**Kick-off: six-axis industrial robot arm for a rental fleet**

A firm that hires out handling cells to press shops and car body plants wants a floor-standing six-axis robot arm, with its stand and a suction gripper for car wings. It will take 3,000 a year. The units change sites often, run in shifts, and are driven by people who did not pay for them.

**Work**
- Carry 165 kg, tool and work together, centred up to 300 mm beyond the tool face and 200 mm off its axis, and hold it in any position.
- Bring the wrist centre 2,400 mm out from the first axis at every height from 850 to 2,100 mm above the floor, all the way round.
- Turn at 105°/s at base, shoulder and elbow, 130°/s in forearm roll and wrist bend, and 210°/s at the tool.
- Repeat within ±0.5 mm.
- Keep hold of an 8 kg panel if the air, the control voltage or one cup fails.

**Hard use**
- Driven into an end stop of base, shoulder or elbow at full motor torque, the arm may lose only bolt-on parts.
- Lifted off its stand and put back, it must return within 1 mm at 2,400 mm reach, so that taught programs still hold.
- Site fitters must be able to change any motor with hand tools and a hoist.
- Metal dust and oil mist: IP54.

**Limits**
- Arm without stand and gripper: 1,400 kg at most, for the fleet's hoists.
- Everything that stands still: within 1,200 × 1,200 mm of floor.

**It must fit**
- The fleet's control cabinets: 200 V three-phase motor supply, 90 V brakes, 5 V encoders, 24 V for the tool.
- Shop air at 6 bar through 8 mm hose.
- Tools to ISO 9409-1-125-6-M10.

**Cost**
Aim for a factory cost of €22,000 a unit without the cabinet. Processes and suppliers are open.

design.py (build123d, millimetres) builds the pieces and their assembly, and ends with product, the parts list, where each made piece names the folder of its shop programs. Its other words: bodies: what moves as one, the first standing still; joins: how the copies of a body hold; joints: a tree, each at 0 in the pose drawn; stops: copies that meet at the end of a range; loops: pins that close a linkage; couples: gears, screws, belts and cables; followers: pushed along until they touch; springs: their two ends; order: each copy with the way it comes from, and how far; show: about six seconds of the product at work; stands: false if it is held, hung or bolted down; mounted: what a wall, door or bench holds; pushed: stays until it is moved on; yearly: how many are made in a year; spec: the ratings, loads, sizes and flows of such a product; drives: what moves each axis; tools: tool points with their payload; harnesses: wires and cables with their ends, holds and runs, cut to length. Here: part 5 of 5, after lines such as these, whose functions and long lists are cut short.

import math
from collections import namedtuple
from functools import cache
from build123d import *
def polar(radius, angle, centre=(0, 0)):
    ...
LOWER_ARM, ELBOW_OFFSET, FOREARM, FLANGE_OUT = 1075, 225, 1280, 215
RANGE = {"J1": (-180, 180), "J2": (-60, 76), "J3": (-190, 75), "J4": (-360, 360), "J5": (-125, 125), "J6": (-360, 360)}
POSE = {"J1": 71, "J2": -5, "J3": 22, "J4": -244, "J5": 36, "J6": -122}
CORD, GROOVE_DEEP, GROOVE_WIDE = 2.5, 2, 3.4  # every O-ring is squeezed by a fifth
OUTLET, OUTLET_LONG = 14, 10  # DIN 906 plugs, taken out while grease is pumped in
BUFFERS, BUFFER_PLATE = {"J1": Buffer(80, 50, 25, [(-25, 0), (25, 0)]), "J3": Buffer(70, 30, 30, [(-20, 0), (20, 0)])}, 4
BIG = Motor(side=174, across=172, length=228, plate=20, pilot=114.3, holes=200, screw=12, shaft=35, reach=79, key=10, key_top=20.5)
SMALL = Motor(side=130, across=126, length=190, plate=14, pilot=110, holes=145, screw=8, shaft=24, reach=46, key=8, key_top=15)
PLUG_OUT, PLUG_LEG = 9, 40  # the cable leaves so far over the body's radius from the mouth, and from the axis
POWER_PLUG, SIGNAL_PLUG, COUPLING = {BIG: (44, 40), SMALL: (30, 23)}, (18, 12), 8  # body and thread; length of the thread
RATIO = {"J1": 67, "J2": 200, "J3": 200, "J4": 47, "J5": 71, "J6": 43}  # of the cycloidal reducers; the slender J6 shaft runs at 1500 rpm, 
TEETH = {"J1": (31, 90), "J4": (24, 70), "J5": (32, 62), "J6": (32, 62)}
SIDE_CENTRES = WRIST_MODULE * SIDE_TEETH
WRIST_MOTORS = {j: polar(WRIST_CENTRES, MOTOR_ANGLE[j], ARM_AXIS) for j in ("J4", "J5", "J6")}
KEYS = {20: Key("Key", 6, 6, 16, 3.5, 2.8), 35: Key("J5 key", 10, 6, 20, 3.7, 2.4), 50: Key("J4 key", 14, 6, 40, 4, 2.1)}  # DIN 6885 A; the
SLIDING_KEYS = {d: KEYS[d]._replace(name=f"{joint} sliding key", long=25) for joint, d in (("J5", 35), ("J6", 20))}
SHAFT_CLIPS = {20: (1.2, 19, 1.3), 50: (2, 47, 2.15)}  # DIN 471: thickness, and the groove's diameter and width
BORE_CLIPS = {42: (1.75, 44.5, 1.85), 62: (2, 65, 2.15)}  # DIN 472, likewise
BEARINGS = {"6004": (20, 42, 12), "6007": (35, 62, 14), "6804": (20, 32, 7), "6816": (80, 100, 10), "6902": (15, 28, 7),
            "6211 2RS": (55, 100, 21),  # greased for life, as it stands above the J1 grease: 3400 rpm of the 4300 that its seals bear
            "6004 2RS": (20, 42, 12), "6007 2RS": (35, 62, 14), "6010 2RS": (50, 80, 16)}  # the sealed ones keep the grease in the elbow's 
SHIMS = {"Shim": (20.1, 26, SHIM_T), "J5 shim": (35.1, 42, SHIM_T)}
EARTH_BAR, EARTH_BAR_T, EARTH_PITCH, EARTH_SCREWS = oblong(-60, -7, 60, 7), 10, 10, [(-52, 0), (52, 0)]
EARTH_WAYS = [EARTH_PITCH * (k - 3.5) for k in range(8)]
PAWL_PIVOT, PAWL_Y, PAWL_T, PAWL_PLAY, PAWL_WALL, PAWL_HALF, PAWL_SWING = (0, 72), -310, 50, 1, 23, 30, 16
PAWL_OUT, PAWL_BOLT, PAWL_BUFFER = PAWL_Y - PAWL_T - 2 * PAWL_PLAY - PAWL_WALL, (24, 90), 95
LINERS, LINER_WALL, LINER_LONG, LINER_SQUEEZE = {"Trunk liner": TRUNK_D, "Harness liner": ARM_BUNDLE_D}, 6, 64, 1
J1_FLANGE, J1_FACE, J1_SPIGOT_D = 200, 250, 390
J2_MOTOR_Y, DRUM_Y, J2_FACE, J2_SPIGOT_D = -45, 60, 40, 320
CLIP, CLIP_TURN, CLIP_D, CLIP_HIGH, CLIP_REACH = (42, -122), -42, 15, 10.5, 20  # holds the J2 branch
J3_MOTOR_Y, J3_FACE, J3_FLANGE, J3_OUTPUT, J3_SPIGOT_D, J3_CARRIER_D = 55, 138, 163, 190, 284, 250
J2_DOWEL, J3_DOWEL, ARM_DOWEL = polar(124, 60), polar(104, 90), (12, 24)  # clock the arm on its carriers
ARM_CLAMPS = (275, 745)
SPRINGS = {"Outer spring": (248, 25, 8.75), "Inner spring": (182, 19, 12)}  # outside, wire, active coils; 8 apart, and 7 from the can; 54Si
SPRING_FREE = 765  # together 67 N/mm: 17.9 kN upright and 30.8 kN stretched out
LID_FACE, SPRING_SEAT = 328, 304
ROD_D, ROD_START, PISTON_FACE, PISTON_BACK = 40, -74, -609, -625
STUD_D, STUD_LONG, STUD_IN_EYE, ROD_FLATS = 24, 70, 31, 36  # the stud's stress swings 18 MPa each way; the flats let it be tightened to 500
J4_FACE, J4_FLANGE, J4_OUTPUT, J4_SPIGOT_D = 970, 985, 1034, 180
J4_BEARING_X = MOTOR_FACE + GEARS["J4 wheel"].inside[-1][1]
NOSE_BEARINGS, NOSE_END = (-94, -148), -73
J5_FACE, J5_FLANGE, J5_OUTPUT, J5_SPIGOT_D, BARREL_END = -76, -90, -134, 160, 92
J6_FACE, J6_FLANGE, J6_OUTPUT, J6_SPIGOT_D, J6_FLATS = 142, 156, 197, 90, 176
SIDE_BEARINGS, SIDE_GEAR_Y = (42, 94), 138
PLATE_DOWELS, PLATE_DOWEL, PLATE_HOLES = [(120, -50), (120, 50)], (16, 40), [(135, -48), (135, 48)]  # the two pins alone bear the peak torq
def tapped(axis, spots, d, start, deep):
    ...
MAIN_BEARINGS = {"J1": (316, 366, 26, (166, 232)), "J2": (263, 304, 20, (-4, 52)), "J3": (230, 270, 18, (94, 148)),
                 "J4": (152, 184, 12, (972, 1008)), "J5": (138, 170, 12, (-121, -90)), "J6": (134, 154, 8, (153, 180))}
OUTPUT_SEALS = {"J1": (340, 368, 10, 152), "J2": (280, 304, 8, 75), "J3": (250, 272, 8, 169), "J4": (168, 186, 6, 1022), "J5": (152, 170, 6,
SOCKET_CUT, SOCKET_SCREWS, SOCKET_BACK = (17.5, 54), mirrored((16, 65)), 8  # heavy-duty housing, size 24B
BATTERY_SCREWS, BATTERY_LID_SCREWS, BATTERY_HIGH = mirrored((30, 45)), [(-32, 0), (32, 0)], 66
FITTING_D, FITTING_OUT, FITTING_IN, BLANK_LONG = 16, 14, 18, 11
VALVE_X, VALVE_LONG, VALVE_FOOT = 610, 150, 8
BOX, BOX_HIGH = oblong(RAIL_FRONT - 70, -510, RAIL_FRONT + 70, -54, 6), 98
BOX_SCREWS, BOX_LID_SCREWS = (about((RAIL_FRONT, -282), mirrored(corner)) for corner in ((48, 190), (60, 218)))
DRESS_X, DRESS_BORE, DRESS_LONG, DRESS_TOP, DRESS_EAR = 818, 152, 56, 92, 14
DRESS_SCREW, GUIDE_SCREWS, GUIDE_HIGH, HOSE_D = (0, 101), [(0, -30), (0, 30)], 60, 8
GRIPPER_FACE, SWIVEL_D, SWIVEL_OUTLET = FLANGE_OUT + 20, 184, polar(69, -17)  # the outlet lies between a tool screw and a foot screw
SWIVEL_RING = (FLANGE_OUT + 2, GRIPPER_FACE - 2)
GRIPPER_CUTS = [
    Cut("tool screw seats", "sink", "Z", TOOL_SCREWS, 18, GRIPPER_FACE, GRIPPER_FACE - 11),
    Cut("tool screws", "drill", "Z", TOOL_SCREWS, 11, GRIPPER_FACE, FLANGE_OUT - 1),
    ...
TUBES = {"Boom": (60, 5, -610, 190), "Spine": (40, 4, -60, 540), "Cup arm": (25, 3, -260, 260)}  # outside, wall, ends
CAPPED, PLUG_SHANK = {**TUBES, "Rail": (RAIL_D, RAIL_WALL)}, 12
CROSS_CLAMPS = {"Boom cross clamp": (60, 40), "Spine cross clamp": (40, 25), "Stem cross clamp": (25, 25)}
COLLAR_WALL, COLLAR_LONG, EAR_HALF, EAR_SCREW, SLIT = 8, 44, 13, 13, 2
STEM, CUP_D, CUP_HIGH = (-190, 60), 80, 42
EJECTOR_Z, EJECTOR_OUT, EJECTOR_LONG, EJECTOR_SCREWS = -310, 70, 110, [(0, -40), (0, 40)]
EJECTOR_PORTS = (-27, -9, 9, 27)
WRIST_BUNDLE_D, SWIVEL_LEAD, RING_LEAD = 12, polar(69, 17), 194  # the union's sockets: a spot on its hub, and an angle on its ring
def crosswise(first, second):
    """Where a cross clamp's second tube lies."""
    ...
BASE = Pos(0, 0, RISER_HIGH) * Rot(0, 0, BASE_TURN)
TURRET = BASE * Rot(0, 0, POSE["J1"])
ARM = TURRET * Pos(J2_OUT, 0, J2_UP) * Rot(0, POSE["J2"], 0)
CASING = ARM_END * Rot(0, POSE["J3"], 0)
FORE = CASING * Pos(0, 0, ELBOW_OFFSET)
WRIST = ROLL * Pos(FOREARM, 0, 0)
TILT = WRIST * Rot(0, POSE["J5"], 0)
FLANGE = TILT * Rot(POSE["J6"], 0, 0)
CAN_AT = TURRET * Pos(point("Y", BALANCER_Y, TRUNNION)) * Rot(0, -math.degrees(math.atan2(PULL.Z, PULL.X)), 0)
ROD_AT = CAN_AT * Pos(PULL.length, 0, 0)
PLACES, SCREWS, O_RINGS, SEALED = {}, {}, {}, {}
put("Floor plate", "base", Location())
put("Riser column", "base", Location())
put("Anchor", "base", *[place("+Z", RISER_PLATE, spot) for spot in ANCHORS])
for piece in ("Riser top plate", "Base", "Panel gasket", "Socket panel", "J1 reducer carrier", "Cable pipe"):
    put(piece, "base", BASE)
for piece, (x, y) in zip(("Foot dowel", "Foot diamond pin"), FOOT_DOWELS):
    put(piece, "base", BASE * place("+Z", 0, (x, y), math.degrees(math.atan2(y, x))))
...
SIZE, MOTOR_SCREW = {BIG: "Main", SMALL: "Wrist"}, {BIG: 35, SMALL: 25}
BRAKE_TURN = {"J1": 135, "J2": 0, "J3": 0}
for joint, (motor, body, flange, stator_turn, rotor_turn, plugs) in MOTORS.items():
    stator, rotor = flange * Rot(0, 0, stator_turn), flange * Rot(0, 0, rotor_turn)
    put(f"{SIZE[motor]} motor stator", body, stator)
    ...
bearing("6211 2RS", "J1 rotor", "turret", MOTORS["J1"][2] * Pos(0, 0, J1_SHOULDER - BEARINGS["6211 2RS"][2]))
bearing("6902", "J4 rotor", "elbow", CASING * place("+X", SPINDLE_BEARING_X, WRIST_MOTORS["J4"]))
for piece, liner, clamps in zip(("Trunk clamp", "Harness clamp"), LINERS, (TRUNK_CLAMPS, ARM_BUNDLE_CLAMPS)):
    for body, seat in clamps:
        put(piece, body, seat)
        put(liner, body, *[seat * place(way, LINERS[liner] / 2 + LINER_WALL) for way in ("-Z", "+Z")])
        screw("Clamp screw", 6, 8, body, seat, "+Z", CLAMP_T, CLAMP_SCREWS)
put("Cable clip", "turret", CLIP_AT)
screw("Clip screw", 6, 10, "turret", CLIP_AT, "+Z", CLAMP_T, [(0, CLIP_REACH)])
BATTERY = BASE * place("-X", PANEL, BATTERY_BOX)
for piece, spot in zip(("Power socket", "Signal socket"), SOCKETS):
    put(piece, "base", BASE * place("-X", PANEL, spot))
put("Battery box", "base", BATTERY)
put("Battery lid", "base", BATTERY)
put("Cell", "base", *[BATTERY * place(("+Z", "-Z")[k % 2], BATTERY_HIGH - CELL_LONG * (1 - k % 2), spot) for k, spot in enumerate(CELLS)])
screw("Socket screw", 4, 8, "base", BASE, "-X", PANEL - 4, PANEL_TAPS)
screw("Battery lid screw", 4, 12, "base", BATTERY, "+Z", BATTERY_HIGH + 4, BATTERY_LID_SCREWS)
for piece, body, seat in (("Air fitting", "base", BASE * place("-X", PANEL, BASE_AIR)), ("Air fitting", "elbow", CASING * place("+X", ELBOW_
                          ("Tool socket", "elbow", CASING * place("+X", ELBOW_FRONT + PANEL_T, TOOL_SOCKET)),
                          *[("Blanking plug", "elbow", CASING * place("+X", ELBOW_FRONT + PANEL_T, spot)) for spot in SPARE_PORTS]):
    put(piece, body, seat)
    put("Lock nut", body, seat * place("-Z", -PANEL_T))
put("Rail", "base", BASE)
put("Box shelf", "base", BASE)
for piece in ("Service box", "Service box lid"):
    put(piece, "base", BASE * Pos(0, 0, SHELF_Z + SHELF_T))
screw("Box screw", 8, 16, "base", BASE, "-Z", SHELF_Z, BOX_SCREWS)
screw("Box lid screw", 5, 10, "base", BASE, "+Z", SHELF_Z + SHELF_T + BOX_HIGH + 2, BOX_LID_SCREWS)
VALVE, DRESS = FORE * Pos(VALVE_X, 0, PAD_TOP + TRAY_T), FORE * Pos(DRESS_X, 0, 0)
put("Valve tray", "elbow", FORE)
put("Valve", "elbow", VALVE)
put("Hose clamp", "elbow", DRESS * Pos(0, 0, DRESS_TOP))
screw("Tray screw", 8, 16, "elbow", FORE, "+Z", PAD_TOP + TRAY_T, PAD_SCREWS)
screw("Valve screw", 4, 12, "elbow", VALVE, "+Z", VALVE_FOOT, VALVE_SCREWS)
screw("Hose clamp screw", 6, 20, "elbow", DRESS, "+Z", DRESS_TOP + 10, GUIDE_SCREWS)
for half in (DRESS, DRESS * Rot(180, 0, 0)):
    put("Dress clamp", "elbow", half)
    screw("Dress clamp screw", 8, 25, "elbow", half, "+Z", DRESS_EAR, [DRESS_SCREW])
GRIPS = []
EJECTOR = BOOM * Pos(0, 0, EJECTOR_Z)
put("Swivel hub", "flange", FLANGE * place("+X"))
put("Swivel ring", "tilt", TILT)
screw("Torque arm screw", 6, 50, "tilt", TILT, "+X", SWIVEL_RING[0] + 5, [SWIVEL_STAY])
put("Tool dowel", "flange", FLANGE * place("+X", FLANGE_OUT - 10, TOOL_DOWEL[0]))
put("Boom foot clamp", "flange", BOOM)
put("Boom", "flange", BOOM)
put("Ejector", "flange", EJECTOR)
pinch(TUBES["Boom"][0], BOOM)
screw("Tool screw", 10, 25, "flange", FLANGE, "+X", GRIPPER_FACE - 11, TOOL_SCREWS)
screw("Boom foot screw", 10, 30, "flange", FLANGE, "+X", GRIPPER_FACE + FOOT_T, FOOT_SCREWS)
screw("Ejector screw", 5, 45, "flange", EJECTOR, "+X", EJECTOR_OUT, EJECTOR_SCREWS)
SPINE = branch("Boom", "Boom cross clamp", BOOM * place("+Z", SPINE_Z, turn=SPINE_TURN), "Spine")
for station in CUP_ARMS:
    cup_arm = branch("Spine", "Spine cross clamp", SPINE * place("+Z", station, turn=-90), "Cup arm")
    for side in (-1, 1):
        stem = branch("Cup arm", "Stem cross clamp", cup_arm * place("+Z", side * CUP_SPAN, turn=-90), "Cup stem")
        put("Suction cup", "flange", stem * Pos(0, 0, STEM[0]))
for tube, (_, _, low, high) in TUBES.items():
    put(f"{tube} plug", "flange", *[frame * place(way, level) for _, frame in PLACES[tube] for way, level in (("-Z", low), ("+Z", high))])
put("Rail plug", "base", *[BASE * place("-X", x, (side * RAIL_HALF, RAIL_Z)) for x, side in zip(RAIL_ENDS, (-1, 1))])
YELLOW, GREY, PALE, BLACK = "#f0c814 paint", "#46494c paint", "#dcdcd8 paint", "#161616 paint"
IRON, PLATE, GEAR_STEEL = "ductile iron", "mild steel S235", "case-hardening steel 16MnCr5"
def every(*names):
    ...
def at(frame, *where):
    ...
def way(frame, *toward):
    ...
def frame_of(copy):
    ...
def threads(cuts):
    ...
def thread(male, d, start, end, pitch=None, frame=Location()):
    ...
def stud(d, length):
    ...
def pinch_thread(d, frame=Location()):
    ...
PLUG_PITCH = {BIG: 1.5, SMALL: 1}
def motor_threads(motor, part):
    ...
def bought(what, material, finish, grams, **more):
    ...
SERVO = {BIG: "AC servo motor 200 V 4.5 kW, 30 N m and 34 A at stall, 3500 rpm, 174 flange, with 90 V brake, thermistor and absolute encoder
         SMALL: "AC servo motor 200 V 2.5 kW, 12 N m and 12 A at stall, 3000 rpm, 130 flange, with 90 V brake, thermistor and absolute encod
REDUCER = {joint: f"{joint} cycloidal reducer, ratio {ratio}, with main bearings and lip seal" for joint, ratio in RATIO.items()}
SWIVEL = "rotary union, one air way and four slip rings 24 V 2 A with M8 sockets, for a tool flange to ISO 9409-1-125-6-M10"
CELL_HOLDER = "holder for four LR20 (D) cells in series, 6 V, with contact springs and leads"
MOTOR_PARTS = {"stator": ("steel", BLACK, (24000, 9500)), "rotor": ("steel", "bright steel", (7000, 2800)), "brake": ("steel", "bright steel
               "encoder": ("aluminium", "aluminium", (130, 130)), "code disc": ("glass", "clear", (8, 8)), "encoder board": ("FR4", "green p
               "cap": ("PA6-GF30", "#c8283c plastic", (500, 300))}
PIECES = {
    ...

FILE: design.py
    **{f"{joint} reducer main bearing": bought(REDUCER[joint], "bearing steel", "bright steel", round((d * d - bore * bore) * wide * 0.005)) for joint, (bore, d, wide, _) in MAIN_BEARINGS.items()},
    **{f"{joint} reducer seal": bought(REDUCER[joint], "rubber NBR", "black rubber", round(bore * wide / 25)) for joint, (bore, _, wide, _) in OUTPUT_SEALS.items()},
    **{f"{SIZE[m]} motor {part}": bought(SERVO[m], material, finish, grams[m is SMALL], threads=motor_threads(m, part))
       for m in SERVO for part, (material, finish, grams) in MOTOR_PARTS.items()},
    **{name: {"bought": f"ORING {bore}x{CORD}"} for name, bore in O_RINGS.items()},
    **{f"Bearing {size} {which}": bought(f"deep groove ball bearing {size} C3, {bore} x {d} x {wide}", "bearing steel", "bright steel", round((d * d - bore * bore) * wide * 0.002))
       for size, (bore, d, wide) in BEARINGS.items() for which in ("inner", "outer")},
    **{name: {"bought": f"ISO4762 M{d}x{length}", "finish": "blackened steel"} for name, (d, length) in SCREWS.items()},
    "Needle bearing": bought("drawn cup needle bearing HK4018 RS, with one lip seal, 40 x 47 x 18", "bearing steel", "bright steel", 45),
    "Thrust washer": bought("thrust washer 40.2 x 66 x 1.5, steel-backed bronze and PTFE", "steel", "bronze", 22),
    **{f"{joint} circlip": bought(f"shaft circlip DIN 471 {d} x {t:g}, groove {groove} x {wide:g}", "spring steel", "blackened steel", round(d * d / 250, 1), flexible=True)
       for joint, (d, (t, groove, wide)) in zip(("J6", "J4"), SHAFT_CLIPS.items())},
    "Rod bush": bought("sintered bronze bush 40 x 50 x 40", "sintered bronze", "bronze", 190),
    "Pipe seal": bought("rotary shaft seal 100 x 120 x 12, type A, nbr", "rubber NBR", "black rubber", 60),
    "Fork seal": bought("rotary shaft seal 80 x 100 x 10, type A, nbr", "rubber NBR", "black rubber", 40),
    "Shaft seal": bought("rotary shaft seal 50 x 72 x 8, type A, nbr", "rubber NBR", "black rubber", 26),
    **{name: bought(f"bore circlip DIN 472 {d} x {t:g}, groove {groove:g} x {wide:g}", "spring steel", "blackened steel", round(d * d / 330, 1), flexible=True)
       for name, (d, (t, groove, wide)) in zip(("Circlip", "Large circlip"), BORE_CLIPS.items())},
    "Foot washer": {"bought": "ISO7089 M20"},
    "Earth washer": bought("serrated lock washer DIN 6798 A 6.4", "spring steel", "zinc steel", 0.4),
    "Earth bar": bought("earth terminal bar, 8 screw terminals for 1.5 to 16 mm2, 100 A", "brass", "brass", 120),
    "Grease plug": bought("taper screw plug DIN906 M14x1.5, steel, hexagon socket 7", PLATE, "blackened steel", 9.4, threads=stud(OUTLET, OUTLET_LONG)),
    "J5 mitre pinion": bought("mitre gear module 2.5, 32 teeth, hardened, bore 35", "steel", "bright steel", 650),
    "J5 mitre wheel": bought("mitre gear module 2.5, 32 teeth, hardened, bore 20", "steel", "bright steel", 480),
    "J6 mitre gear": bought("mitre gear module 2.5, 22 teeth, case-hardened and lapped, bore 20 K6", "steel", "bright steel", 170),
    **{name: bought(f"ground shim ring {bore:.0f} x {d}, graded 0.5 to 1.5 in steps of 0.05", "spring steel", "bright steel", round((d * d - bore * bore) * t * 0.0062, 1)) for name, (bore, d, t) in SHIMS.items()},
    **{key.name: bought(f"round-ended parallel key {key.wide} x {key.high} x {key.long}, DIN 6885 A", "steel C45", "bright steel", round(key.wide * key.high * key.long * 0.0072, 1))
       for key in (*KEYS.values(), *SLIDING_KEYS.values())},
    **{name: bought(f"hardened dowel pin with pulling thread, ISO 8735 {d} x {long}", "bearing steel", "bright steel", round(d * d * long * 0.0058))
       for name, (d, long) in (("Dowel", PLATE_DOWEL), ("Arm dowel", ARM_DOWEL))},
    **{name: bought(f"hardened locating pin, {form} head 16 e8 x 14 with lead-in, shank 16 m6 x 18", "bearing steel", "bright steel", grams)
       for name, form, grams in (("Foot dowel", "round", 49), ("Foot diamond pin", "diamond", 41))},

    "Eye stud": bought("stud M24 x 70, class 10.9, rolled thread", "alloy steel 42CrMo4", "blackened steel", 210, threads=stud(STUD_D, STUD_LONG)),
    "Pawl bolt": bought("shoulder screw {} x {}, M20, class 12.9".format(*PAWL_BOLT), "alloy steel 42CrMo4", "blackened steel", 490, threads=stud(20, 27)),
    **{f"{joint} {part}": bought(f"buffer pad {long} x {wide} x {t}, polyurethane 95 Shore A, bonded to a steel plate", material, finish, round(long * wide * high * density))
       for joint, (long, wide, t, _) in BUFFERS.items()
       for part, material, finish, high, density in (("buffer", "TPU", "black rubber", t - BUFFER_PLATE, 0.0011), ("buffer plate", "steel", "zinc steel", BUFFER_PLATE, 0.0077))},
    "Zero mark": bought("self-adhesive index plate 12 x 10 with an engraved line", "aluminium", "aluminium", 0.3),
    "Anchor": bought("chemical anchor M24 with nut and washer", "steel", "zinc steel", 380),
    "Bumper": bought("rubber buffer 50 x 12 with M10 stud", "rubber", "black rubber", 70, threads=stud(10, 14)),
    "Grease nipple": bought("straight cone nipple for grease, M6 thread", "zinc steel", "zinc steel", 3.1, threads=stud(6, 5.5)),
    **{f"{SIZE[m]} motor plug": bought(f"angled M{d} power plug, 6 poles, 630 V {amps} A", "zinc", "#2a2c28 paint", grams, threads=thread(False, d, 0, COUPLING + 2, PLUG_PITCH[m]))
       for (m, (_, d)), amps, grams in zip(POWER_PLUG.items(), (70, 28), (380, 140))},
    **{name: bought(f"angled M12 plug, {kind}", "zinc", "#2a2c28 paint", 40, threads=thread(False, SIGNAL_PLUG[1], 0, COUPLING + 2, 1))
       for name, kind in (("Encoder plug", "8 poles, screened"), ("Brake plug", "4 poles, 250 V 4 A"))},
    "Power socket": bought("heavy-duty bulkhead socket, size 24B, modular, 500 V, 12 poles of 40 A, 28 poles of 16 A, and on its frame a leading earth contact with a 10 mm2 terminal", "aluminium", "grey paint", 340),
    "Signal socket": bought("heavy-duty bulkhead socket, size 24B, 64 poles, 250 V 10 A, and a leading earth contact with a 2.5 mm2 terminal", "aluminium", "grey paint", 250),
    "Battery box": bought(CELL_HOLDER, "ABS", "black plastic", 130, threads=threads([tapped("Z", BATTERY_LID_SCREWS, 4, BATTERY_HIGH, -12)])),
    "Battery lid": bought("lid with contact bridges for the cell holder", "ABS", "black plastic", 30),
    "Cell": bought("alkaline cell LR20 (D) 1.5 V", "steel", "zinc steel", 140),
    "Air fitting": bought("bulkhead push-in fitting for 8 mm hose, M16 x 1.5", "brass", "nickel", 35, threads=thread(True, FITTING_D, 0, -FITTING_IN, 1.5)),
    "Tool socket": bought("M12 panel socket, 8 poles, M16 x 1.5", "brass", "nickel", 30, threads=thread(True, FITTING_D, 0, -FITTING_IN, 1.5)),
    "Blanking plug": bought("blanking plug M16 x 1.5", "PA6", "black plastic", 5, threads=thread(True, FITTING_D, 0, -BLANK_LONG, 1.5)),
    "Lock nut": bought("thin lock nut M16 x 1.5, 19 across flats", "brass", "nickel", 5, threads=thread(False, FITTING_D, 0, 5, 1.5)),
    "Service box": bought("sheet steel box 456 x 140 x 100", "steel", PALE, 2200, threads=threads([tapped("Z", BOX_SCREWS, 8, 0, 14), tapped("Z", BOX_LID_SCREWS, 5, BOX_HIGH, -12)])),
    "Service box lid": bought("lid of the sheet steel box 456 x 140", "steel", PALE, 1000),
    "Valve": bought("valve island, four 3/2 solenoid valves 24 V 1 W, normally open, 8 mm push-in ports, M12 socket, M8 socket for the tool", "aluminium", "#2a2c2e paint", 1400),
    "Dress clamp": bought("half of a dress-pack band clamp for 152 mm", "aluminium", "#23282e paint", 650,
                          threads=threads([tapped("Z", [(0, -DRESS_SCREW[1])], 8, SLIT / 2, DRESS_EAR - SLIT / 2), tapped("Z", GUIDE_SCREWS, 6, DRESS_TOP, -14)])),
    "Hose clamp": bought(f"hose clamp block for {WRIST_BUNDLE_D} mm", "PP", "white plastic", 190),
    "Swivel hub": bought(SWIVEL, "aluminium", "aluminium", 1000, threads=threads(GRIPPER_CUTS)),
    "Swivel ring": bought(SWIVEL, "aluminium", BLACK, 320),
    "Cable clip": bought("cushioned P-clip 15 mm", "steel", "zinc steel", 15),
    "Tool dowel": {"bought": "ISO2338 10x24"},
    "Boom foot clamp": bought("flanged tube clamp 60 mm", "aluminium", "aluminium", 850, threads=pinch_thread(TUBES["Boom"][0])),
    **{name: bought(f"cross tube clamp {a} / {b} mm", "aluminium", "aluminium", 4 * (a + b), threads=pinch_thread(a) + pinch_thread(b, crosswise(a, b))) for name, (a, b) in CROSS_CLAMPS.items()},
    **{f"{tube} plug": bought(f"ribbed end cap for round tube {d:g} x {wall:g}", "LDPE", "black plastic", round(d * d / 250)) for tube, (d, wall, *_) in CAPPED.items()},
    "Cup stem": bought("hollow cup stem 25 x 250 with push-in fitting for 8 mm hose", "aluminium", "aluminium", 290, threads=thread(False, 10, STEM[0], STEM[0] + 16)),
    "Suction cup": bought("bellows suction cup 80 mm, NBR, with M10 nipple", "rubber NBR", "black rubber", 70, threads=thread(True, 10, 0, 12)),
    "Ejector": bought("vacuum ejector with a nozzle and a non-return valve for each of four outlets, vacuum switch 24 V, blow-off valve 24 V 1 W, M8 socket and a saddle for 60 mm tube",
                      "aluminium", "#2f62b0 paint", 750),
}
BODIES = {}
for piece, stands in PLACES.items():
    for copy, (body, _) in zip(every(piece), stands):
        BODIES.setdefault(body, []).append(copy)

X, Y, Z = (1, 0, 0), (0, 1, 0), (0, 0, 1)


def hinge(name, on, moves, frame, axis, **more):
    limits = {"range": [end - POSE[name] for end in RANGE[name]]} if name in RANGE else {}
    return {"name": name, "type": "hinge", "on": on, "moves": moves, "at": at(frame, 0, 0, 0), "axis": way(frame, *axis), **limits, **more}


JOINTS = [
    hinge("J1", "base", "turret", TURRET * Pos(0, 0, J1_FLANGE), Z),
    hinge("J2", "turret", "lower arm", ARM * Pos(0, J2_FACE, 0), Y),
    hinge("J3", "lower arm", "elbow", CASING * Pos(0, J3_FACE, 0), Y),
    hinge("J4", "elbow", "wrist", FORE * Pos(J4_FLANGE, 0, 0), X),
    hinge("J5", "wrist", "tilt", WRIST, Y),
    hinge("J6", "tilt", "flange", TILT * Pos(J6_FLANGE, 0, 0), X),
    *[hinge(f"{j} rotor", body, f"{j} rotor", flange, Z) for j, (_, body, flange, *_) in MOTORS.items()],
    hinge("J1 input", "turret", "J1 input", TURRET * Pos(0, 0, J1_FACE), Z),
    hinge("J4 shaft", "elbow", "J4 shaft", FORE * Pos(J4_BEARING_X, 0, 0), X),
    hinge("J5 shaft", "elbow", "J5 shaft", WRIST * Pos(NOSE_BEARINGS[0], 0, 0), X),
    hinge("J6 shaft", "elbow", "J6 shaft", frame_of("Bearing 6004 2RS inner-1"), Z),
    hinge("J5 input", "wrist", "J5 input", WRIST * Pos(0, J5_FLANGE, 0), Y),
    hinge("cross shaft", "tilt", "cross shaft", TILT * Pos(0, SIDE_BEARINGS[1], 0), Y),
    hinge("lay shaft", "tilt", "lay shaft", TILT * Pos(SIDE_CENTRES, SIDE_BEARINGS[1], 0), Y),
    hinge("J6 input", "tilt", "J6 input", TILT * Pos(J6_FLANGE, 0, 0), X),
    hinge("J1 stop", "base", "pawl", PAWL_AT, Z, range=[0, 2 * PAWL_SWING]),
    hinge("balancer swing", "turret", "balancer", CAN_AT, Y),
    {"name": "balancer stroke", "type": "slide", "on": "balancer", "moves": "rod", "at": at(CAN_AT, SPRING_SEAT, 0, 0), "axis": way(CAN_AT, *X)},
]
COUPLES = [
    {"follows": "J1 input", "drive": "J1", "ratio": RATIO["J1"], "between": ["J1 reducer input-1", "J1 reducer carrier-1"], "unit": True},
    {"follows": "J1 rotor", "drive": "J1 input", "ratio": TEETH["J1"][1] / TEETH["J1"][0], "between": ["J1 pinion-1", "Centre gear-1"]},
    *[{"follows": follower, "drive": j, "ratio": RATIO[j], "between": [f"{j} reducer input-1", f"{j} reducer carrier-1"], "unit": True}
      for j, follower in (("J2", "J2 rotor"), ("J3", "J3 rotor"), ("J4", "J4 shaft"), ("J5", "J5 input"), ("J6", "J6 input"))],
    # the wrist is a differential: the J5 shaft also turns with J4, and the J6 shaft with J4 and J5; each names one drive
    {"follows": "J5 shaft", "drive": "J5 input", "ratio": -1, "between": ["J5 mitre pinion-1", "J5 mitre wheel-1"]},
    {"follows": "lay shaft", "drive": "J6 input", "ratio": -1, "between": ["J6 mitre gear-3", "J6 mitre gear-4"]},
    {"follows": "cross shaft", "drive": "lay shaft", "ratio": -1, "between": ["Side gear-1", "Side gear-2"]},
    {"follows": "J6 shaft", "drive": "cross shaft", "ratio": 1, "between": ["J6 mitre gear-1", "J6 mitre gear-2"]},
    *[{"follows": f"{j} rotor", "drive": f"{j} shaft", "ratio": -TEETH[j][1] / TEETH[j][0], "between": [f"{j} pinion-1", f"{j} wheel-1"]} for j in WRIST_MOTORS],
]
# at the joint: motor torque x ratio x efficiency (0.85 through a reducer alone, less with gears before it), the peak held to what the reducer bears.
# With 165 kg of gripper and work 300 mm beyond the flange, J3 holds 4540 N m at most; J2 holds 10540, of which the balancer leaves its motor 4700 at worst.
RATING = {"J1": (4000, 11000, 105), "J2": (5100, 11000, 105), "J3": (5100, 7800, 105), "J4": (1250, 3000, 130), "J5": (1200, 2700, 130), "J6": (700, 1400, 210)}


def motor_copy(joint, part):
    return f"{SIZE[MOTORS[joint][0]]} motor {part}-{(int(joint[1]) - 1) % 3 + 1}"


DRIVES = [{"joint": j, "by": [motor_copy(j, "stator"), motor_copy(j, "rotor")], "rated": rated, "peak": peak, "speed": speed, "brake": True,
           **({"with": f"J{int(j[1]) - 1}"} if j in ("J5", "J6") else {})} for j, (rated, peak, speed) in RATING.items()]  # the J6 motor turns with J4 too

# Dowels are m6 in H7 holes, drawn at their nominal size
# The J4 reducer's input is a keyed push fit, kept along its axis by the reducer's own bearings
PRESSED = {
    "Turret-1": ["Pipe seal-1"],
    "Balancer can-1": ["Needle bearing-1", "Needle bearing-2"], "Rod eye-1": ["Needle bearing-3", "Needle bearing-4"], "Balancer lid-1": ["Rod bush-1"],
    "Forearm-1": ["Bearing 6010 2RS outer-1", "Shaft seal-1"],
    "J4 shaft-1": ["Bearing 6010 2RS inner-1", "J4 wheel-1", "J4 reducer input-1"], "J4 wheel-1": ["Bearing 6007 2RS outer-1"],
    "J5 shaft-1": ["Bearing 6007 2RS inner-1", "J5 wheel-1"], "J5 wheel-1": ["Bearing 6004 2RS outer-1"],
    "J5 stub-1": every("Bearing 6007 inner", "Bearing 6804 outer", "J5 mitre pinion"), "J5 mitre pinion-1": ["Bearing 6004 outer-1"],
    "J6 shaft-1": ["Bearing 6004 2RS inner-1", "J6 wheel-1", "J6 coupling-1"], "J6 stub-1": ["Bearing 6004 inner-1", "Bearing 6804 inner-1", "J6 mitre gear-1"],
    "Wrist adapter-1": every("Bearing 6007 outer"),
    "Wrist body-1": ["Bearing 6816 outer-1", "Fork seal-1"],
    "Tilting housing-1": [*every("Bearing 6004 outer")[1:], *every("Dowel")],
    "Side shaft-1": ["Bearing 6004 inner-2", "Bearing 6004 inner-3", "J6 mitre gear-2", "Side gear-1"],
    "Side shaft-2": ["Bearing 6004 inner-4", "Bearing 6004 inner-5", "J6 mitre gear-3", "Side gear-2"],
    "Swivel hub-1": ["Tool dowel-1"], "Riser top plate-1": every("Foot dowel", "Foot diamond pin"), "J2 reducer carrier-1": ["Arm dowel-1"], "J3 reducer carrier-1": ["Arm dowel-2"],
    "J1 pinion-1": ["Bearing 6211 2RS inner-1"], "J4 pinion-1": ["Pinion spindle-1"], "Pinion spindle-1": ["Bearing 6902 inner-1"],
    "J5 reducer input-1": ["J5 mitre wheel-1"], "J6 reducer input-1": ["J6 mitre gear-4"],
}
# All screws and the eye stud are set with thread locker, plugs and nipples with sealant, and the gear cover on liquid gasket; only their threads are listed
JOINS = [
    *[[copy, seat, "press"] for seat, fitted in PRESSED.items() for copy in fitted],
    ["Riser column-1", "Floor plate-1", "weld"], ["Riser top plate-1", "Riser column-1", "weld"],  # MIG fillets
    ["Rail-1", "Riser top plate-1", "weld"], ["Box shelf-1", "Rail-1", "weld"],
    *[[circlip, f"{seat}-1", "snap"] for circlip, seat in zip(every("J4 circlip", "J6 circlip", "Large circlip", "Circlip"),
                                                              ("J4 shaft", "J6 stub", "J4 wheel", "Wrist adapter", "J5 wheel", "Tilting housing", "Tilting housing"))],
    ["Fork sleeve-1", "Tilting housing-1", "glue"], *[[mark, f"{piece}-1", "glue"] for mark, piece in zip(every("Zero mark"), MARKED)],
    *[[*bonded, "glue"] for joint in BUFFERS for bonded in zip(every(f"{joint} buffer"), every(f"{joint} buffer plate"))],
    *[[plug, f"{tube}-{k // 2 + 1}", "press"] for tube in CAPPED for k, plug in enumerate(every(f"{tube} plug"))],
    *[[half, "Forearm-1", "clamp"] for half in every("Dress clamp")],
    ["Boom foot clamp-1", "Boom-1", "clamp"], *[[clamp, tube, "clamp"] for parent, clamp, child in GRIPS for tube in (parent, child)],
]


def step(frame, toward, travel, *names):
    return {"put": list(names), "from": way(frame, *toward), "travel": travel}


def own(travel, *names):
    """Copies that come in along their own z, or against it."""
    return step(frame_of(names[0]), (0, 0, math.copysign(1, travel)), abs(travel), *names)


def screwed(*names):
    """One step for each way that these screws point."""
    steps = {}
    for name in names:
        for copy in every(name):
            steps.setdefault((name, *way(frame_of(copy), *Z)), []).append(copy)
    return [own(SCREWS[key[0]][1] + 5, *group) for key, group in steps.items()]


def from_the_side(name, frame, travel=0):
    """Screws of a ring that are first brought in toward the frame's axis."""
    steps = []
    for copy in every(name):
        axis = Vector(way(frame_of(copy), *Z))
        out = frame_of(copy).position - frame.position
        steps.append({"put": [copy], "path": [list(axis * (travel or SCREWS[name][1] + 6)), list((out - axis * out.dot(axis)).normalized() * 200)]})
    return steps


def rings(size, number):
    return f"Bearing {size} inner-{number}", f"Bearing {size} outer-{number}"


def group(name, first, *steps):
    return {"group": name, "steps": [{"put": first}, *steps]}


def reducer(joint, spigot, *steps):
    """A reducer with its O-rings; spigot is the way that its case's spigot points."""
    unit = every(*[f"{joint} reducer {part}" for part in ("case", "carrier", "main bearing", "seal", "input")[:4 if joint in ("J2", "J3") else 5]])
    return group(f"{joint} reducer", unit, own(-50 * spigot, SEALED[unit[0]]), *[own(15, SEALED[copy]) for copy in unit[1:] if copy in SEALED], *steps)


def buffered(joint):
    return [*[own(20, *unit) for unit in zip(every(f"{joint} buffer plate"), every(f"{joint} buffer"))], *screwed(f"{joint} buffer screw")]


def motor_steps(joint):
    flange, unit = MOTORS[joint][2], [motor_copy(joint, part) for part in MOTOR_PARTS]
    washer = {"J1": "Pinion washer-1", "J4": "Pinion spindle-1", "J5": "Pinion washer-2", "J6": "Pinion washer-3"}.get(joint)
    fitted = [f"{joint} pinion-1", washer, f"{joint} pinion screw-1"] if washer else [f"{joint} reducer input-1", f"Input gear screw-{int(joint[1]) - 1}"]
    pressed = {"J1": [own(-130, *rings("6211 2RS", 1))], "J4": [own(20, "Pinion spindle-1"), own(20, *rings("6902", 1))]}.get(joint)
    aside = [group(f"{joint} pinion", fitted[:1], *pressed)] if pressed else []
    if pressed:
        fitted = [f"@{joint} pinion", *fitted[len(pressed):]]
    return [*aside, group(f"{joint} motor", unit, *[step(flange, Z, 130, copy) for copy in (SEALED[unit[0]], *fitted)]), step(flange, (0, 0, -1), 200, f"@{joint} motor")]


def slid_on(clamp, tube):
    """A clamp comes over the end of its tube that is free."""
    level = (frame_of(tube).inverse() * frame_of(clamp)).position.Z
    end = TUBES[tube.rpartition("-")[0]][2 + (level > 0)]
    return own(end - level + math.copysign(COLLAR_LONG, level), clamp)


def keyed(*keys):
    return [step(frame_of(key), X, 8, key) for key in keys]


BACK, NEAR, DOWN = (-1, 0, 0), (0, -1, 0), (0, 0, -1)
ORDER = [
    {"put": ["Turret-1"]}, own(120, "Pipe seal-1"), reducer("J1", 1, own(30, "Centre gear-1"), *screwed("Centre gear screw")),
    step(BASE, DOWN, 100, "@J1 reducer"), *screwed("J1 case screw"), own(-260, "Cable pipe-1"), *screwed("Pipe screw"),
    group("base", ["Base-1"], group("pawl", ["J1 stop-1"], *buffered("J1")), step(BASE, Z, 170, "@pawl"), own(125, "Pawl bolt-1")),
    own(15, "O-ring 13-1"), step(BASE, DOWN, 160, "@base"), *screwed("J1 carrier screw"), own(20, "Bumper-1"), own(20, "Bumper-2"), *screwed("J2 lock bolt"),
    reducer("J2", -1, own(20, "Arm dowel-1")), step(TURRET, Y, 100, "@J2 reducer"), *screwed("J2 case screw"),
    {"put": ["Lower arm-1"], "path": [way(ARM, 0, 22, 0), way(ARM, 0, 0, 600)]}, *screwed("J2 large screw", "J2 small screw"),
    reducer("J3", -1, own(20, "Arm dowel-2")),
    group("elbow", ["Elbow housing-1"], step(CASING, Y, 90, "@J3 reducer"), *screwed("J3 case screw"), own(15, SEALED["Elbow housing-1"]), *buffered("J3"),
          step(CASING, Y, 20, "Elbow guard-1"), *screwed("Elbow guard screw")),
    step(ARM, NEAR, 100, "@elbow"), *screwed("J3 large screw", "J3 small screw"),
    group("J4 shaft", ["J4 shaft-1"], own(-70, "J4 circlip-1"), own(-70, *rings("6010 2RS", 1)), *keyed("J4 key-1"), own(-70, "J4 wheel-1")), reducer("J4", -1),
    group("J5 shaft", ["J5 shaft-1"], own(-45, *rings("6007 2RS", 1))), group("J6 shaft", ["J6 shaft-1"], *keyed("Key-2"), own(30, "J6 coupling-1")),
    group("J6 stub", ["J6 stub-1"], own(-40, "J6 circlip-1"), own(-40, *rings("6004", 1)), own(-30, "Shim-1"), *keyed("Key-3"), own(-40, "J6 mitre gear-1")),
    group("stubs", ["J5 stub-1"], own(100, *rings("6007", 1)), own(-90, "Nose spacer-1", "Nose sleeve-1"), own(45, *rings("6007", 2))),
    group("adapter", ["Wrist adapter-1"], step(WRIST, X, 180, "@stubs"), own(30, "Large circlip-2"), own(-30, "J5 shim-1"), *keyed("J5 key-2"), own(-40, "J5 mitre pinion-1"),
          step(WRIST, X, 170, "@J6 stub"), own(-100, *rings("6804", 1)), {"put": ["J6 sliding key-1"], "path": [way(frame_of("J6 sliding key-1"), *move) for move in ((4, 0, 0), (0, 0, -100))]}),
    # the J6 shaft passes freely through; its rear bearing then goes on in the open, under a sleeve that bears on both rings
    group("forearm", ["Forearm-1"], step(FORE, BACK, 800, "@J4 shaft"), own(100, "Shaft seal-1"), *keyed("J4 key-2"),
          step(FORE, BACK, 950, "@J5 shaft"), own(30, "Large circlip-1"), *keyed("J5 key-1"), own(-40, "J5 wheel-1"),
          step(FORE, X, 1000, "@J6 shaft"), own(-45, *rings("6004 2RS", 1)), own(30, "Circlip-1"), *keyed("Key-1"), own(-40, "J6 wheel-1"),
          step(FORE, X, 210, "@J4 reducer"), *screwed("J4 case screw"), *keyed("J5 sliding key-1"), step(FORE, X, 100, "@adapter"), *screwed("Adapter screw")),
    step(FORE, X, 160, "@forearm"), *from_the_side("Forearm screw", FORE),
    group("wrist", ["Wrist body-1"], own(15, SEALED["Wrist body-1"])),
    step(WRIST, X, 220, "@wrist"), *from_the_side("Wrist screw", WRIST), own(20, "J5 stop-1"), own(20, "J5 stop-2"), *screwed("Stop screw"),
    reducer("J5", 1, own(-40, "Shim-2"), *keyed("Key-8"), own(-40, "J5 mitre wheel-1")), step(WRIST, NEAR, 80, "@J5 reducer"), *screwed("J5 case screw"),
    own(40, *rings("6816", 1)), own(-30, "Fork seal-1"),
    *[group(name, [f"Side shaft-{n}"], own(-40, *rings("6004", 2 * n)), own(-100, f"Side sleeve-{n}"), own(50, *rings("6004", 2 * n + 1)),
            own(-30, f"Shim-{n + 2}"), *keyed(f"Key-{2 * n + 2}", f"Key-{2 * n + 3}"))
      for n, name in ((1, "cross shaft"), (2, "lay shaft"))],
    reducer("J6", -1, own(-40, "Shim-5"), *keyed("Key-9"), own(-40, "J6 mitre gear-4")),
    # the lay shaft is pressed into its mitre gear over an anvil that reaches in through the J6 seat
    group("fork", ["Tilting housing-1"], own(-70, "Fork sleeve-1"), step(TILT, Y, 140, "@cross shaft"), own(-40, "J6 mitre gear-2"),
          {"put": ["J6 mitre gear-3"], "path": [way(TILT, 0, -26, 0), way(TILT, 80, 0, 0)]}, step(TILT, Y, 140, "@lay shaft"),
          own(45, *every("Circlip")[1:]), own(-40, "Side gear-1"), own(-40, "Side gear-2"),
          step(TILT, X, 60, "@J6 reducer"), *screwed("J6 case screw"), step(TILT, Y, 20, "Gear cover-1"), *screwed("Gear cover screw")),
    step(TILT, Y, 260, "@fork"), own(45, *every("Dowel")), step(TILT, NEAR, 30, "Side plate-1"), *screwed("Side plate screw"),
    own(30, "Tool flange-1"), *screwed("Flange screw"), *[own(15, copy) for copy in every("Grease plug", "Grease nipple")[:-3]],
    # a press holds the springs down until the eye is on; draw bolts then pull the can home
    group("balancer", ["Balancer rod-1"], own(-30, "Piston-1"), *screwed("Piston screw"), *[own(-SPRING_FREE - 20, copy) for copy in every(*SPRINGS)[::-1]],
          group("lid", ["Balancer lid-1"], own(-50, "Rod bush-1")), step(CAN_AT, X, 90, "@lid"), own(50, "Eye stud-1"), step(CAN_AT, X, 40, "Rod eye-1"),
          step(CAN_AT, BACK, 560, "Balancer can-1"), *screwed("Lid screw"), *[own(40, copy) for copy in every("Needle bearing")]),
    {"put": ["@balancer"], "path": [way(CAN_AT, -130, 0, 0), way(CAN_AT, 0, 0, 320)]},
    step(CAN_AT, BACK, 110, "Thrust washer-1", "Thrust washer-2"), step(ARM, Z, 300, "Thrust washer-3", "Thrust washer-4"),
    own(140, "Balancer pin-1"), own(55, "Trunnion-1"), own(55, "Trunnion-2"), *screwed("Pin cap screw"), own(20, "Balancer cover-1"), *screwed("Balancer cover screw"),

    *[own(50, copy) for copy in every("Grease nipple")[-3:]], *[own(15, copy) for copy in every("Earth bar", "Earth washer")], *screwed("Earth bar screw", "Earth screw"),
    *[one for joint in MOTORS for one in motor_steps(joint)], *screwed("Main motor screw", "Wrist motor screw"),
    own(20, "Cable mast-1"), *screwed("Mast screw"), step(TURRET, Y, 20, "Cable guard-1"), *screwed("Guard screw"),
    group("socket panel", ["Socket panel-1"], own(20, "Power socket-1", "Signal socket-1", "Battery box-1", "Air fitting-1"), own(20, "Lock nut-1"), *screwed("Socket screw"),
          step(BASE, X, 30, "Panel gasket-1")),
    group("elbow panel", ["Elbow panel-1"], own(20, "Air fitting-2", *every("Tool socket", "Blanking plug")), own(20, *every("Lock nut")[1:])),
    *[own(-25, shell) for shell in every(*LINERS)[::2]],
    *[{"put": [plug], "path": [way(frame_of(plug), 0, 0, 25), way(MOTORS[joint][2], 0, 0, -250)]} for joint, plug in zip(BRAKE_TURN, every("Brake plug"))],
    *[own(15, copy) for copy in every("Main motor plug", "Wrist motor plug", "Encoder plug")],
    *[own(25, shell) for shell in every(*LINERS)[1::2]],
    step(BASE, BACK, 30, "@socket panel"), *screwed("Socket panel screw"),
    *[one for k, copy in enumerate(every("Trunk clamp", "Harness clamp"), 1) for one in (own(44, copy), own(17, f"Clamp screw-{2 * k - 1}", f"Clamp screw-{2 * k}"))],
    step(ARM, Y, 20, "Cable cover-1"), *screwed("Cable cover screw"),
    own(30, "Cable clip-1"), *screwed("Clip screw"), step(CASING, X, 30, "@elbow panel"), *screwed("Elbow panel screw"),
    step(BATTERY, Z, 70, *every("Cell")), own(10, "Battery lid-1"), *screwed("Battery lid screw"), *[own(5, copy) for copy in every("Zero mark")],
    # the arm leaves its assembly stand, is set on the riser, and is dressed for its work
    group("riser", ["Floor plate-1"], *[own(50, copy) for copy in every("Riser column", "Riser top plate", "Rail", "Box shelf")], own(35, *every("Foot dowel", "Foot diamond pin")),
          *from_the_side("Anchor", BASE, 80)),
    step(BASE, DOWN, 100, "@riser"), *from_the_side("Foot washer", BASE, 20), *from_the_side("Foot bolt", BASE),
    own(30, "Service box-1"), *from_the_side("Box screw", BASE, 65), own(30, "Service box lid-1"), *screwed("Box lid screw"),
    own(30, "Valve tray-1"), *screwed("Tray screw"), own(60, "Valve-1"), *screwed("Valve screw"),
    own(100, "Dress clamp-1"), own(100, "Dress clamp-2"), *screwed("Dress clamp screw"), own(20, "Hose clamp-1"), *screwed("Hose clamp screw"),
    own(20, "Swivel hub-1", "Swivel ring-1"), own(35, "Tool dowel-1"), *screwed("Tool screw", "Torque arm screw"), step(FLANGE, X, 20, "Boom foot clamp-1"), *screwed("Boom foot screw"),
    own(-260, "Boom-1"), step(EJECTOR, X, 30, "Ejector-1"), *screwed("Ejector screw"),
    *[one for parent, clamp, child in GRIPS for one in (slid_on(clamp, parent), own(320, child))], *[own(30, copy) for copy in every("Pinch screw")], own(-20, *every("Suction cup")),
    *[own(PLUG_SHANK + 3, plug) for tube in CAPPED for plug in every(f"{tube} plug")],
]

# ================================================================ wiring
# The controller stands in its own cabinet; all rails come in through the two sockets of the base.
#   motor power  200 V three-phase from the six-axis amplifier, on single fine-stranded fluoropolymer cores, which bear the twist of J1; each motor has its earth core
#                J1-J3: 0.88 N m/A, so 34 A at rated torque (74 A peak for under a second), on 10 mm2, 40 A socket contacts and 70 A plugs
#                J4-J6: 1 N m/A, so 12 A (29 A peak), on 2.5 mm2, 16 A socket contacts and 28 A plugs
#                the cabinet holds the fuses, the main switch and the amplifier's overload trip
#   earth        from the power socket's own first-make, last-break contact on 10 mm2 to a bar that is bolted to the base; from the bar, a terminal each,
#                to the six motors' cases and to the signal socket's shell; a screw outside takes the cabinet's second earth lead
#   brakes       90 V DC, 0.5 A each, from the amplifier's brake outputs, beside the motor cores; the stop circuit in the cabinet cuts both rails and the brakes fall in
#   encoders     5 V, 0.3 A each, and a serial pair to the axis card, in one screened cable a motor
#   back-up      6 V, under 1 mA, from four D cells to two crimped splices, and from each by six links that share the contacts of the encoder cables
#   tool         24 V, 0.5 A, with five outputs and an input, to the socket at the elbow, the valve island and, through the rotary union, the ejector
#   air          6 bar, through an 8 mm hose to the elbow, the valve island and the gripper's ejector
#   gripper      its valve is open when dead, and each cup keeps its vacuum behind a non-return valve of its own, so the work stays on if 24 V, the air or one cup fails;
#                only the blow-off valve (RO5) lets it go. The vacuum switch (RI1) watches every outlet, and the controller halts when one falls under -0.5 bar.
def end(on, by, frame, where, out, **more):
    return {"on": on, "by": by, "at": at(frame, *where), "out": way(frame, *out), **more}


def breakout(frame, where, along, **more):
    return {"at": at(frame, *where), "along": way(frame, *along), **more}


def held(copy, high):
    return {"by": copy, **breakout(frame_of(copy), (0, 0, high), X)}


def led(frame, *points):
    return [at(frame, *p) for p in points]


def sleeved(*via):
    return {"via": list(via), "cover": "sleeve"}


def guarded(*via):
    return {"via": list(via), "cover": "grey sleeve"}


def tied(*via):
    return {"via": list(via), "cover": "ties"}


def bulkhead(copy, by, outside=False):
    return end(copy, by, frame_of(copy), (0, 0, FITTING_OUT if outside else -FITTING_IN), Z if outside else DOWN)


def cable(kind, start, finish, first_pin, cores):
    return {"kind": kind, "from": start, "to": finish, "cores": [[net, str(first_pin + k), str(k + 1), colour, amps] for k, (net, colour, amps) in enumerate(cores)]}


def hose(colour, start, finish):
    return {"kind": f"{colour} PU hose", "d": HOSE_D, "from": start, "to": finish}


def motor_wires(joint):
    k = (int(joint[1]) - 1) % 3
    socket, size, amps = ("main", 10, 34) if MOTORS[joint][0] is BIG else ("power", 2.5, 12)
    phases, (brake, before) = [("U", 1, "brown"), ("V", 2, "black"), ("W", 6, "grey")], ("brake", 0) if MOTORS[joint][0] is BIG else ("power", 3)
    return [*[[f"{joint} {phase}", f"{socket}.{3 * k + n}", f"{joint}_power.{pin}", f"{size} mm2 PTFE {colour}", amps] for n, (phase, pin, colour) in enumerate(phases, 1)],
            ["PE", f"earth.{joint[1]}", f"{joint}_power.3", f"{size} mm2 PTFE green-yellow"],
            *[[f"{joint} BRAKE{pole}", f"power.{10 + 2 * int(joint[1]) + n}", f"{joint}_{brake}.{before + n}", f"0.75 mm2 PTFE {colour}", 0.5] for n, pole, colour in ((1, "+", "red"), (2, "-", "white"))]]


def earth_end(ways):
    return end("Earth bar-1", "ferrule", EARTH_AT, (sum(ways) / len(ways), EARTH_BAR[2][1], EARTH_BAR_T / 2), Y, row=way(EARTH_AT, *X), pitch=EARTH_PITCH)


def earth_lead(socket, terminal, size, length, *via):
    """From the bar to the terminal of a socket's own earth contact."""
    return {"name": f"{socket} earth", "after": "Encoder plug-6",
            "ends": {"bar": earth_end([terminal]), "socket": end(f"{socket}-1", "ferrule", frame_of(f"{socket}-1"), (0, SOCKET_CUT[1] - 5, -SOCKET_BACK), DOWN)},
            "runs": [["bar", length, *led(BASE, *via), "socket"]], "wires": [["PE", "socket.1", "bar.1", f"{size} mm2 flex green-yellow"]]}


BACK_UP = [("+6V", "plus", "pink"), ("0VB", "minus", "grey")]


def encoder_cable(joint, pin):
    cores = [("+5V", "red", 0.3), ("0V", "black", 0.3), (f"{joint} DATA+", "white", 0.02), (f"{joint} DATA-", "blue", 0.02), *[(net, colour, 0.001) for net, _, colour in BACK_UP]]
    return cable("6x0.25 screened robot cable", "signal", f"{joint}_encoder", pin, cores)


def motor_end(joint, part, plug, by, d):
    return end(motor_copy(joint, part), by, frame_of(plug), (PLUG_LEG, 0, PLUG_OUT + d / 2), X, drawn=plug, keyed="by a numbered sleeve on its lead")


TOOL_CORES = [("+24V", "white", 0.5), ("0V", "brown", 0.5), *[(f"RO{k + 1}", colour, 0.05) for k, colour in enumerate(("green", "yellow", "grey", "pink", "blue"))], ("RI1", "red", 0.01)]
GRIPPER_CORES = [("+24V", "brown", 0.1), ("RO5", "white", 0.05), ("0V", "blue", 0.1), ("RI1", "black", 0.01)]
ARM_HARNESS = {
    "name": "Arm", "after": "Encoder plug-6",
    "ends": {
        **{name: end("Socket panel-1", f"heavy-duty {poles}", frame_of(copy), (0, up, -SOCKET_BACK), DOWN, drawn=copy, amps=amps)
           for name, copy, up, poles, amps in (("main", "Power socket-1", 22, 12, 40), ("power", "Power socket-1", -30, 28, 16), ("signal", "Signal socket-1", 12, 64, 10))},
        **{name: {"by": "splice", **breakout(BASE, (-345 + 25 * k, -20, 185), Y)} for k, (_, name, _) in enumerate(BACK_UP)},
        "earth": earth_end(EARTH_WAYS[:6]),
        "battery": end("Battery box-1", "lead", BATTERY, (0, 0, 0), DOWN),
        "air_in": bulkhead("Air fitting-1", "fitting"), "air_out": bulkhead("Air fitting-2", "fitting"), "tool": bulkhead("Tool socket-1", "lead"),
        **{f"{j}_power": motor_end(j, "stator", motor_copy(j, "plug"), f"M{POWER_PLUG[motor][1]} 6", POWER_PLUG[motor][0]) for j, (motor, *_) in MOTORS.items()},
        **{f"{j}_encoder": motor_end(j, "cap", f"Encoder plug-{j[1]}", "M12 8", SIGNAL_PLUG[0]) for j in MOTORS},
        **{f"{j}_brake": motor_end(j, "stator", f"Brake plug-{j[1]}", "M12 4", SIGNAL_PLUG[0]) for j in BRAKE_TURN},
    },
    "holds": {
        **{name: held(shell, 0) for name, shell in zip(("base", "mast", "cheek", "arm_low", "arm_high", "elbow"), every(*LINERS)[1::2])},
        "cells": breakout(BASE, (-340, 25, 180), (0, -1, 0)),
        "clip": held("Cable clip-1", CLIP_HIGH),
        "deck": breakout(TURRET, (-235, -95, 488), (0.2, 0.3, -1), body="turret"),
        "top": breakout(CASING, (115, -10, 400), (-1, -0.3, 0.1), body="elbow"),
        "side": breakout(CASING, (45, -185, 290), DOWN, body="elbow"),
    },
    "runs": [
        tied("main", 240, "base"), tied("power", 250, "base"), tied("signal", 250, "base"), ["air_in", 230, "base"],
        ["battery", 100, "cells"], ["cells", 50, "plus"], ["cells", 55, "minus"], ["cells", 160, "signal"],
        tied("earth", 130, "base"),
        # the trunk is clamped untwisted with J1 at 0; 0.6 m of it lies on the axis, so 300 degrees a metre each way, where its thickest cable bears 320
        sleeved("base", 1340, *led(BASE, (-95, 0, 56), (-12, 0, 100), (0, 0, 200), (0, 0, 450), (0, 0, 700)), *led(TURRET, (-120, -52, 820)), "mast"),
        sleeved("mast", 104, "deck"),
        sleeved("deck", 360, *led(TURRET, (-215, -125, 405), (-190, -178, 470)), "J1_power"),
        ["deck", 470, *led(TURRET, (-205, -90, 420), (-175, -110, 520), (-160, -115, 640)), "J1_encoder"], sleeved("deck", 240, *led(TURRET, (-200, -105, 430)), "J1_brake"),
        sleeved("deck", 360, *led(TURRET, (-180, -78, 395), (-50, -86, 372)), "clip"),
        sleeved("clip", 355, *led(TURRET, (130, -205, 430), (205, -238, 525)), "J2_power"),
        ["clip", 400, *led(TURRET, (120, -235, 440), (200, -300, 550)), "J2_encoder"], sleeved("clip", 360, *led(TURRET, (120, -180, 440), (205, -150, 540)), "J2_brake"),
        guarded("deck", 715, *led(TURRET, (-195, 27, 398), (-140, 190, 400), (0, 320, 430)), "cheek"),
        guarded("cheek", 680, *led(TURRET, (290, 358, 470), (365, 345, 620), (350, 325, 800)), "arm_low"),
        guarded("arm_low", ARM_CLAMPS[1] - ARM_CLAMPS[0], "arm_high"),
        guarded("arm_high", 900, *led(ARM, (60, 335, 920)), *led(CASING, (95, 370, 120), (160, 290, 335)), "elbow"),
        sleeved("elbow", 140, "top"),
        sleeved("top", 145, "J5_power"), sleeved("top", 155, "J6_power"),
        ["top", 220, *led(CASING, (-20, -18, 385)), "J5_encoder"], ["top", 225, *led(CASING, (-20, 5, 385)), "J6_encoder"],
        sleeved("top", 315, *led(CASING, (55, -70, 432), (45, -150, 400)), "side"),
        sleeved("side", 150, "J4_power"), ["side", 240, *led(CASING, (-20, -190, 205)), "J4_encoder"],
        sleeved("side", 370, *led(CASING, (0, -205, 140), (-100, -180, 100)), "J3_power"), ["side", 335, *led(CASING, (10, -215, 140), (-70, -210, 100)), "J3_encoder"],
        sleeved("side", 460, *led(CASING, (0, -175, 125), (-100, -60, 115)), "J3_brake"),
        ["side", 510, *led(CASING, (80, -180, 90), (100, -130, 5), (130, -85, -10)), "air_out"],
        ["side", 490, *led(CASING, (88, -168, 110), (101, -115, 38), (130, -58, 25)), "tool"],
    ],
    "wires": [
        *[wire for joint in MOTORS for wire in motor_wires(joint)], ["PE", "power.28", "earth.1", "10 mm2 flex green-yellow"],
        *[[net, f"battery.{n}", f"{splice}.1", f"AWG22 {colour}", 0.001] for n, (net, splice, colour) in enumerate(BACK_UP, 1)],
        *[[net, f"{splice}.1", f"signal.{6 * k + n}", f"AWG26 {colour}", 0.001] for n, (net, splice, colour) in enumerate(BACK_UP, 5) for k in range(len(MOTORS))],
    ],
    "cables": [*[encoder_cable(joint, 6 * k + 1) for k, joint in enumerate(MOTORS)], cable("8x0.25 robot cable", "signal", "tool", 37, TOOL_CORES), hose("black", "air_in", "air_out")],
}
HARNESSES = [
    ARM_HARNESS,
    earth_lead("Power socket", EARTH_WAYS[6], 10, 240, (-310, 60, 60)), earth_lead("Signal socket", EARTH_WAYS[7], 2.5, 305, (-300, 70, 35), (-340, -30, 30)),
    {"name": "Valve air", "ends": {"elbow": bulkhead("Air fitting-2", "fitting", True), "valve": end("Valve-1", "fitting", VALVE, (-VALVE_LONG / 2, 0, 36), BACK)},
     "runs": [["elbow", 755, *led(FORE, (370, -95, -215), (440, -125, -80), (400, -115, 110), (400, -50, 180)), "valve"]], "cables": [hose("red", "elbow", "valve")]},
    {"name": "Valve lead", "ends": {"elbow": bulkhead("Tool socket-1", "M12 8", True), "valve": end("Valve-1", "M12 8", VALVE, (-VALVE_LONG / 2, 18, 24), BACK)},
     "runs": [["elbow", 630, *led(FORE, (365, 10, -160), (380, 105, -40), (370, 100, 120), (400, 45, 165)), "valve"]], "cables": [cable("8x0.25 robot cable", "elbow", "valve", 1, TOOL_CORES)]},
    # the loop lets hose and lead wind round the wrist in their sleeve through all of J4
    {"name": "Wrist air",
     "ends": {"valve": end("Valve-1", "fitting", VALVE, (VALVE_LONG / 2, 0, 36), X), "valve_lead": end("Valve-1", "M8 4", VALVE, (VALVE_LONG / 2, 16, 42), X),
              "ring": end("Swivel ring-1", "fitting", TILT, (sum(SWIVEL_RING) / 2, -SWIVEL_D / 2, 0), (-0.5, -1, 0)),
              "ring_lead": end("Swivel ring-1", "M8 4", TILT, (sum(SWIVEL_RING) / 2, *polar(SWIVEL_D / 2, RING_LEAD)), (-0.5, -1, 0))},
     "holds": {"forearm": held("Hose clamp-1", GUIDE_HIGH), "wrist": breakout(TILT, (175, -195, -8), (0.5, 1, 0), body="tilt")},
     "runs": [["valve", 136, "forearm"], ["valve_lead", 110, "forearm"], ["wrist", 120, "ring"], ["wrist", 95, "ring_lead"],
              guarded("forearm", 1560, *led(FORE, (1000, 140, 190), (1090, 480, -20), (1230, 480, -330), (1340, 280, -320)), "wrist")],
     "cables": [hose("grey", "valve", "ring"), cable("4x0.25 robot cable", "valve_lead", "ring_lead", 1, GRIPPER_CORES)]},
    {"name": "Ejector lead", "ends": {"hub": end("Swivel hub-1", "M8 4", FLANGE, (GRIPPER_FACE, *SWIVEL_LEAD), X), "ejector": end("Ejector-1", "M8 4", EJECTOR, (52, 0, EJECTOR_LONG / 2), Z)},
     "runs": [["hub", 465, *led(FLANGE, (350, 70, 15), (415, 0, -70), (330, -55, -150)), "ejector"]], "cables": [cable("4x0.25 robot cable", "hub", "ejector", 1, GRIPPER_CORES)]},
    {"name": "Ejector air", "ends": {"hub": end("Swivel hub-1", "fitting", FLANGE, (GRIPPER_FACE, *SWIVEL_OUTLET), X), "ejector": end("Ejector-1", "fitting", EJECTOR, (52, EJECTOR_PORTS[-1], EJECTOR_LONG / 2), Z)},
     "runs": [["hub", 480, *led(FLANGE, (340, 70, -15), (400, 0, -90), (330, -50, -180)), "ejector"]], "cables": [hose("pink", "hub", "ejector")]},
    *[{"name": f"Cup hose {n}", "ends": {"ejector": end("Ejector-1", "fitting", EJECTOR, (52, y, -EJECTOR_LONG / 2), DOWN), "cup": end(f"Cup stem-{n}", "fitting", frame_of(f"Cup stem-{n}"), (0, 0, STEM[1]), Z)},
       "runs": [["ejector", length, "cup"]], "cables": [hose("orange", "ejector", "cup")]} for y, n, length in zip(EJECTOR_PORTS, (1, 3, 4, 2), (340, 585, 535, 260))],
]

product = {
    "name": "Six-axis industrial robot arm, 165 kg",
    "yearly": 3000,
    "pieces": PIECES,
    "bodies": BODIES,
    "joins": JOINS,
    "joints": JOINTS,
    "couples": COUPLES,
    "followers": [{"joint": "J1 stop", "between": ["J1 stop-1", "Turret-1"], "pushed": True}],
    "stops": [{"joint": "J1 stop", "at": angle, "between": [copy, "Base-1"]} for angle, copy in zip((0, 2 * PAWL_SWING), every("J1 buffer"))],
    "loops": [{"between": ["rod", "lower arm"], "at": at(ROD_AT, 0, 0, 0), "axis": way(ARM, *Y)}],
    "springs": [{"copy": f"{name}-1", "from": ["balancer", at(CAN_AT, SPRING_SEAT, 0, 0)], "to": ["rod", at(ROD_AT, PISTON_FACE, 0, 0)]} for name in SPRINGS],
    "drives": DRIVES,
    "tools": [{"on": "Tool flange-1", "at": at(FLANGE, FLANGE_OUT, 0, 0), "payload_kg": 165}],
    "harnesses": HARNESSES,
    "order": ORDER,
    "show": [
        {"move": {"J2": 12, "J3": -6, "J4": 8, "J6": -9}, "seconds": 0.8},
        {"move": {"J2": -15, "J3": -25, "J4": -50, "J5": 10, "J6": 60}, "seconds": 1},
        {"move": {"J1": -185, "J2": 0, "J3": -15, "J4": -25, "J5": -60, "J6": 25}, "seconds": 2},
        {"move": {"J1": -185, "J2": 28, "J3": -18, "J4": -55, "J5": -80, "J6": 70}, "seconds": 0.9},
        {"move": {"J1": 0, "J2": 0, "J3": 0, "J4": 0, "J5": 0, "J6": 0}, "seconds": 2},
    ],
    "stands": False,
    "mounted": ["Floor plate-1", *every("Anchor")],
    "spec": {"grams": 1_210_000 + 335_000, "volts": 200, "watts": 3000, "ip": 54, "mates": [["Tool flange-1", "PCD 125"]]},
}
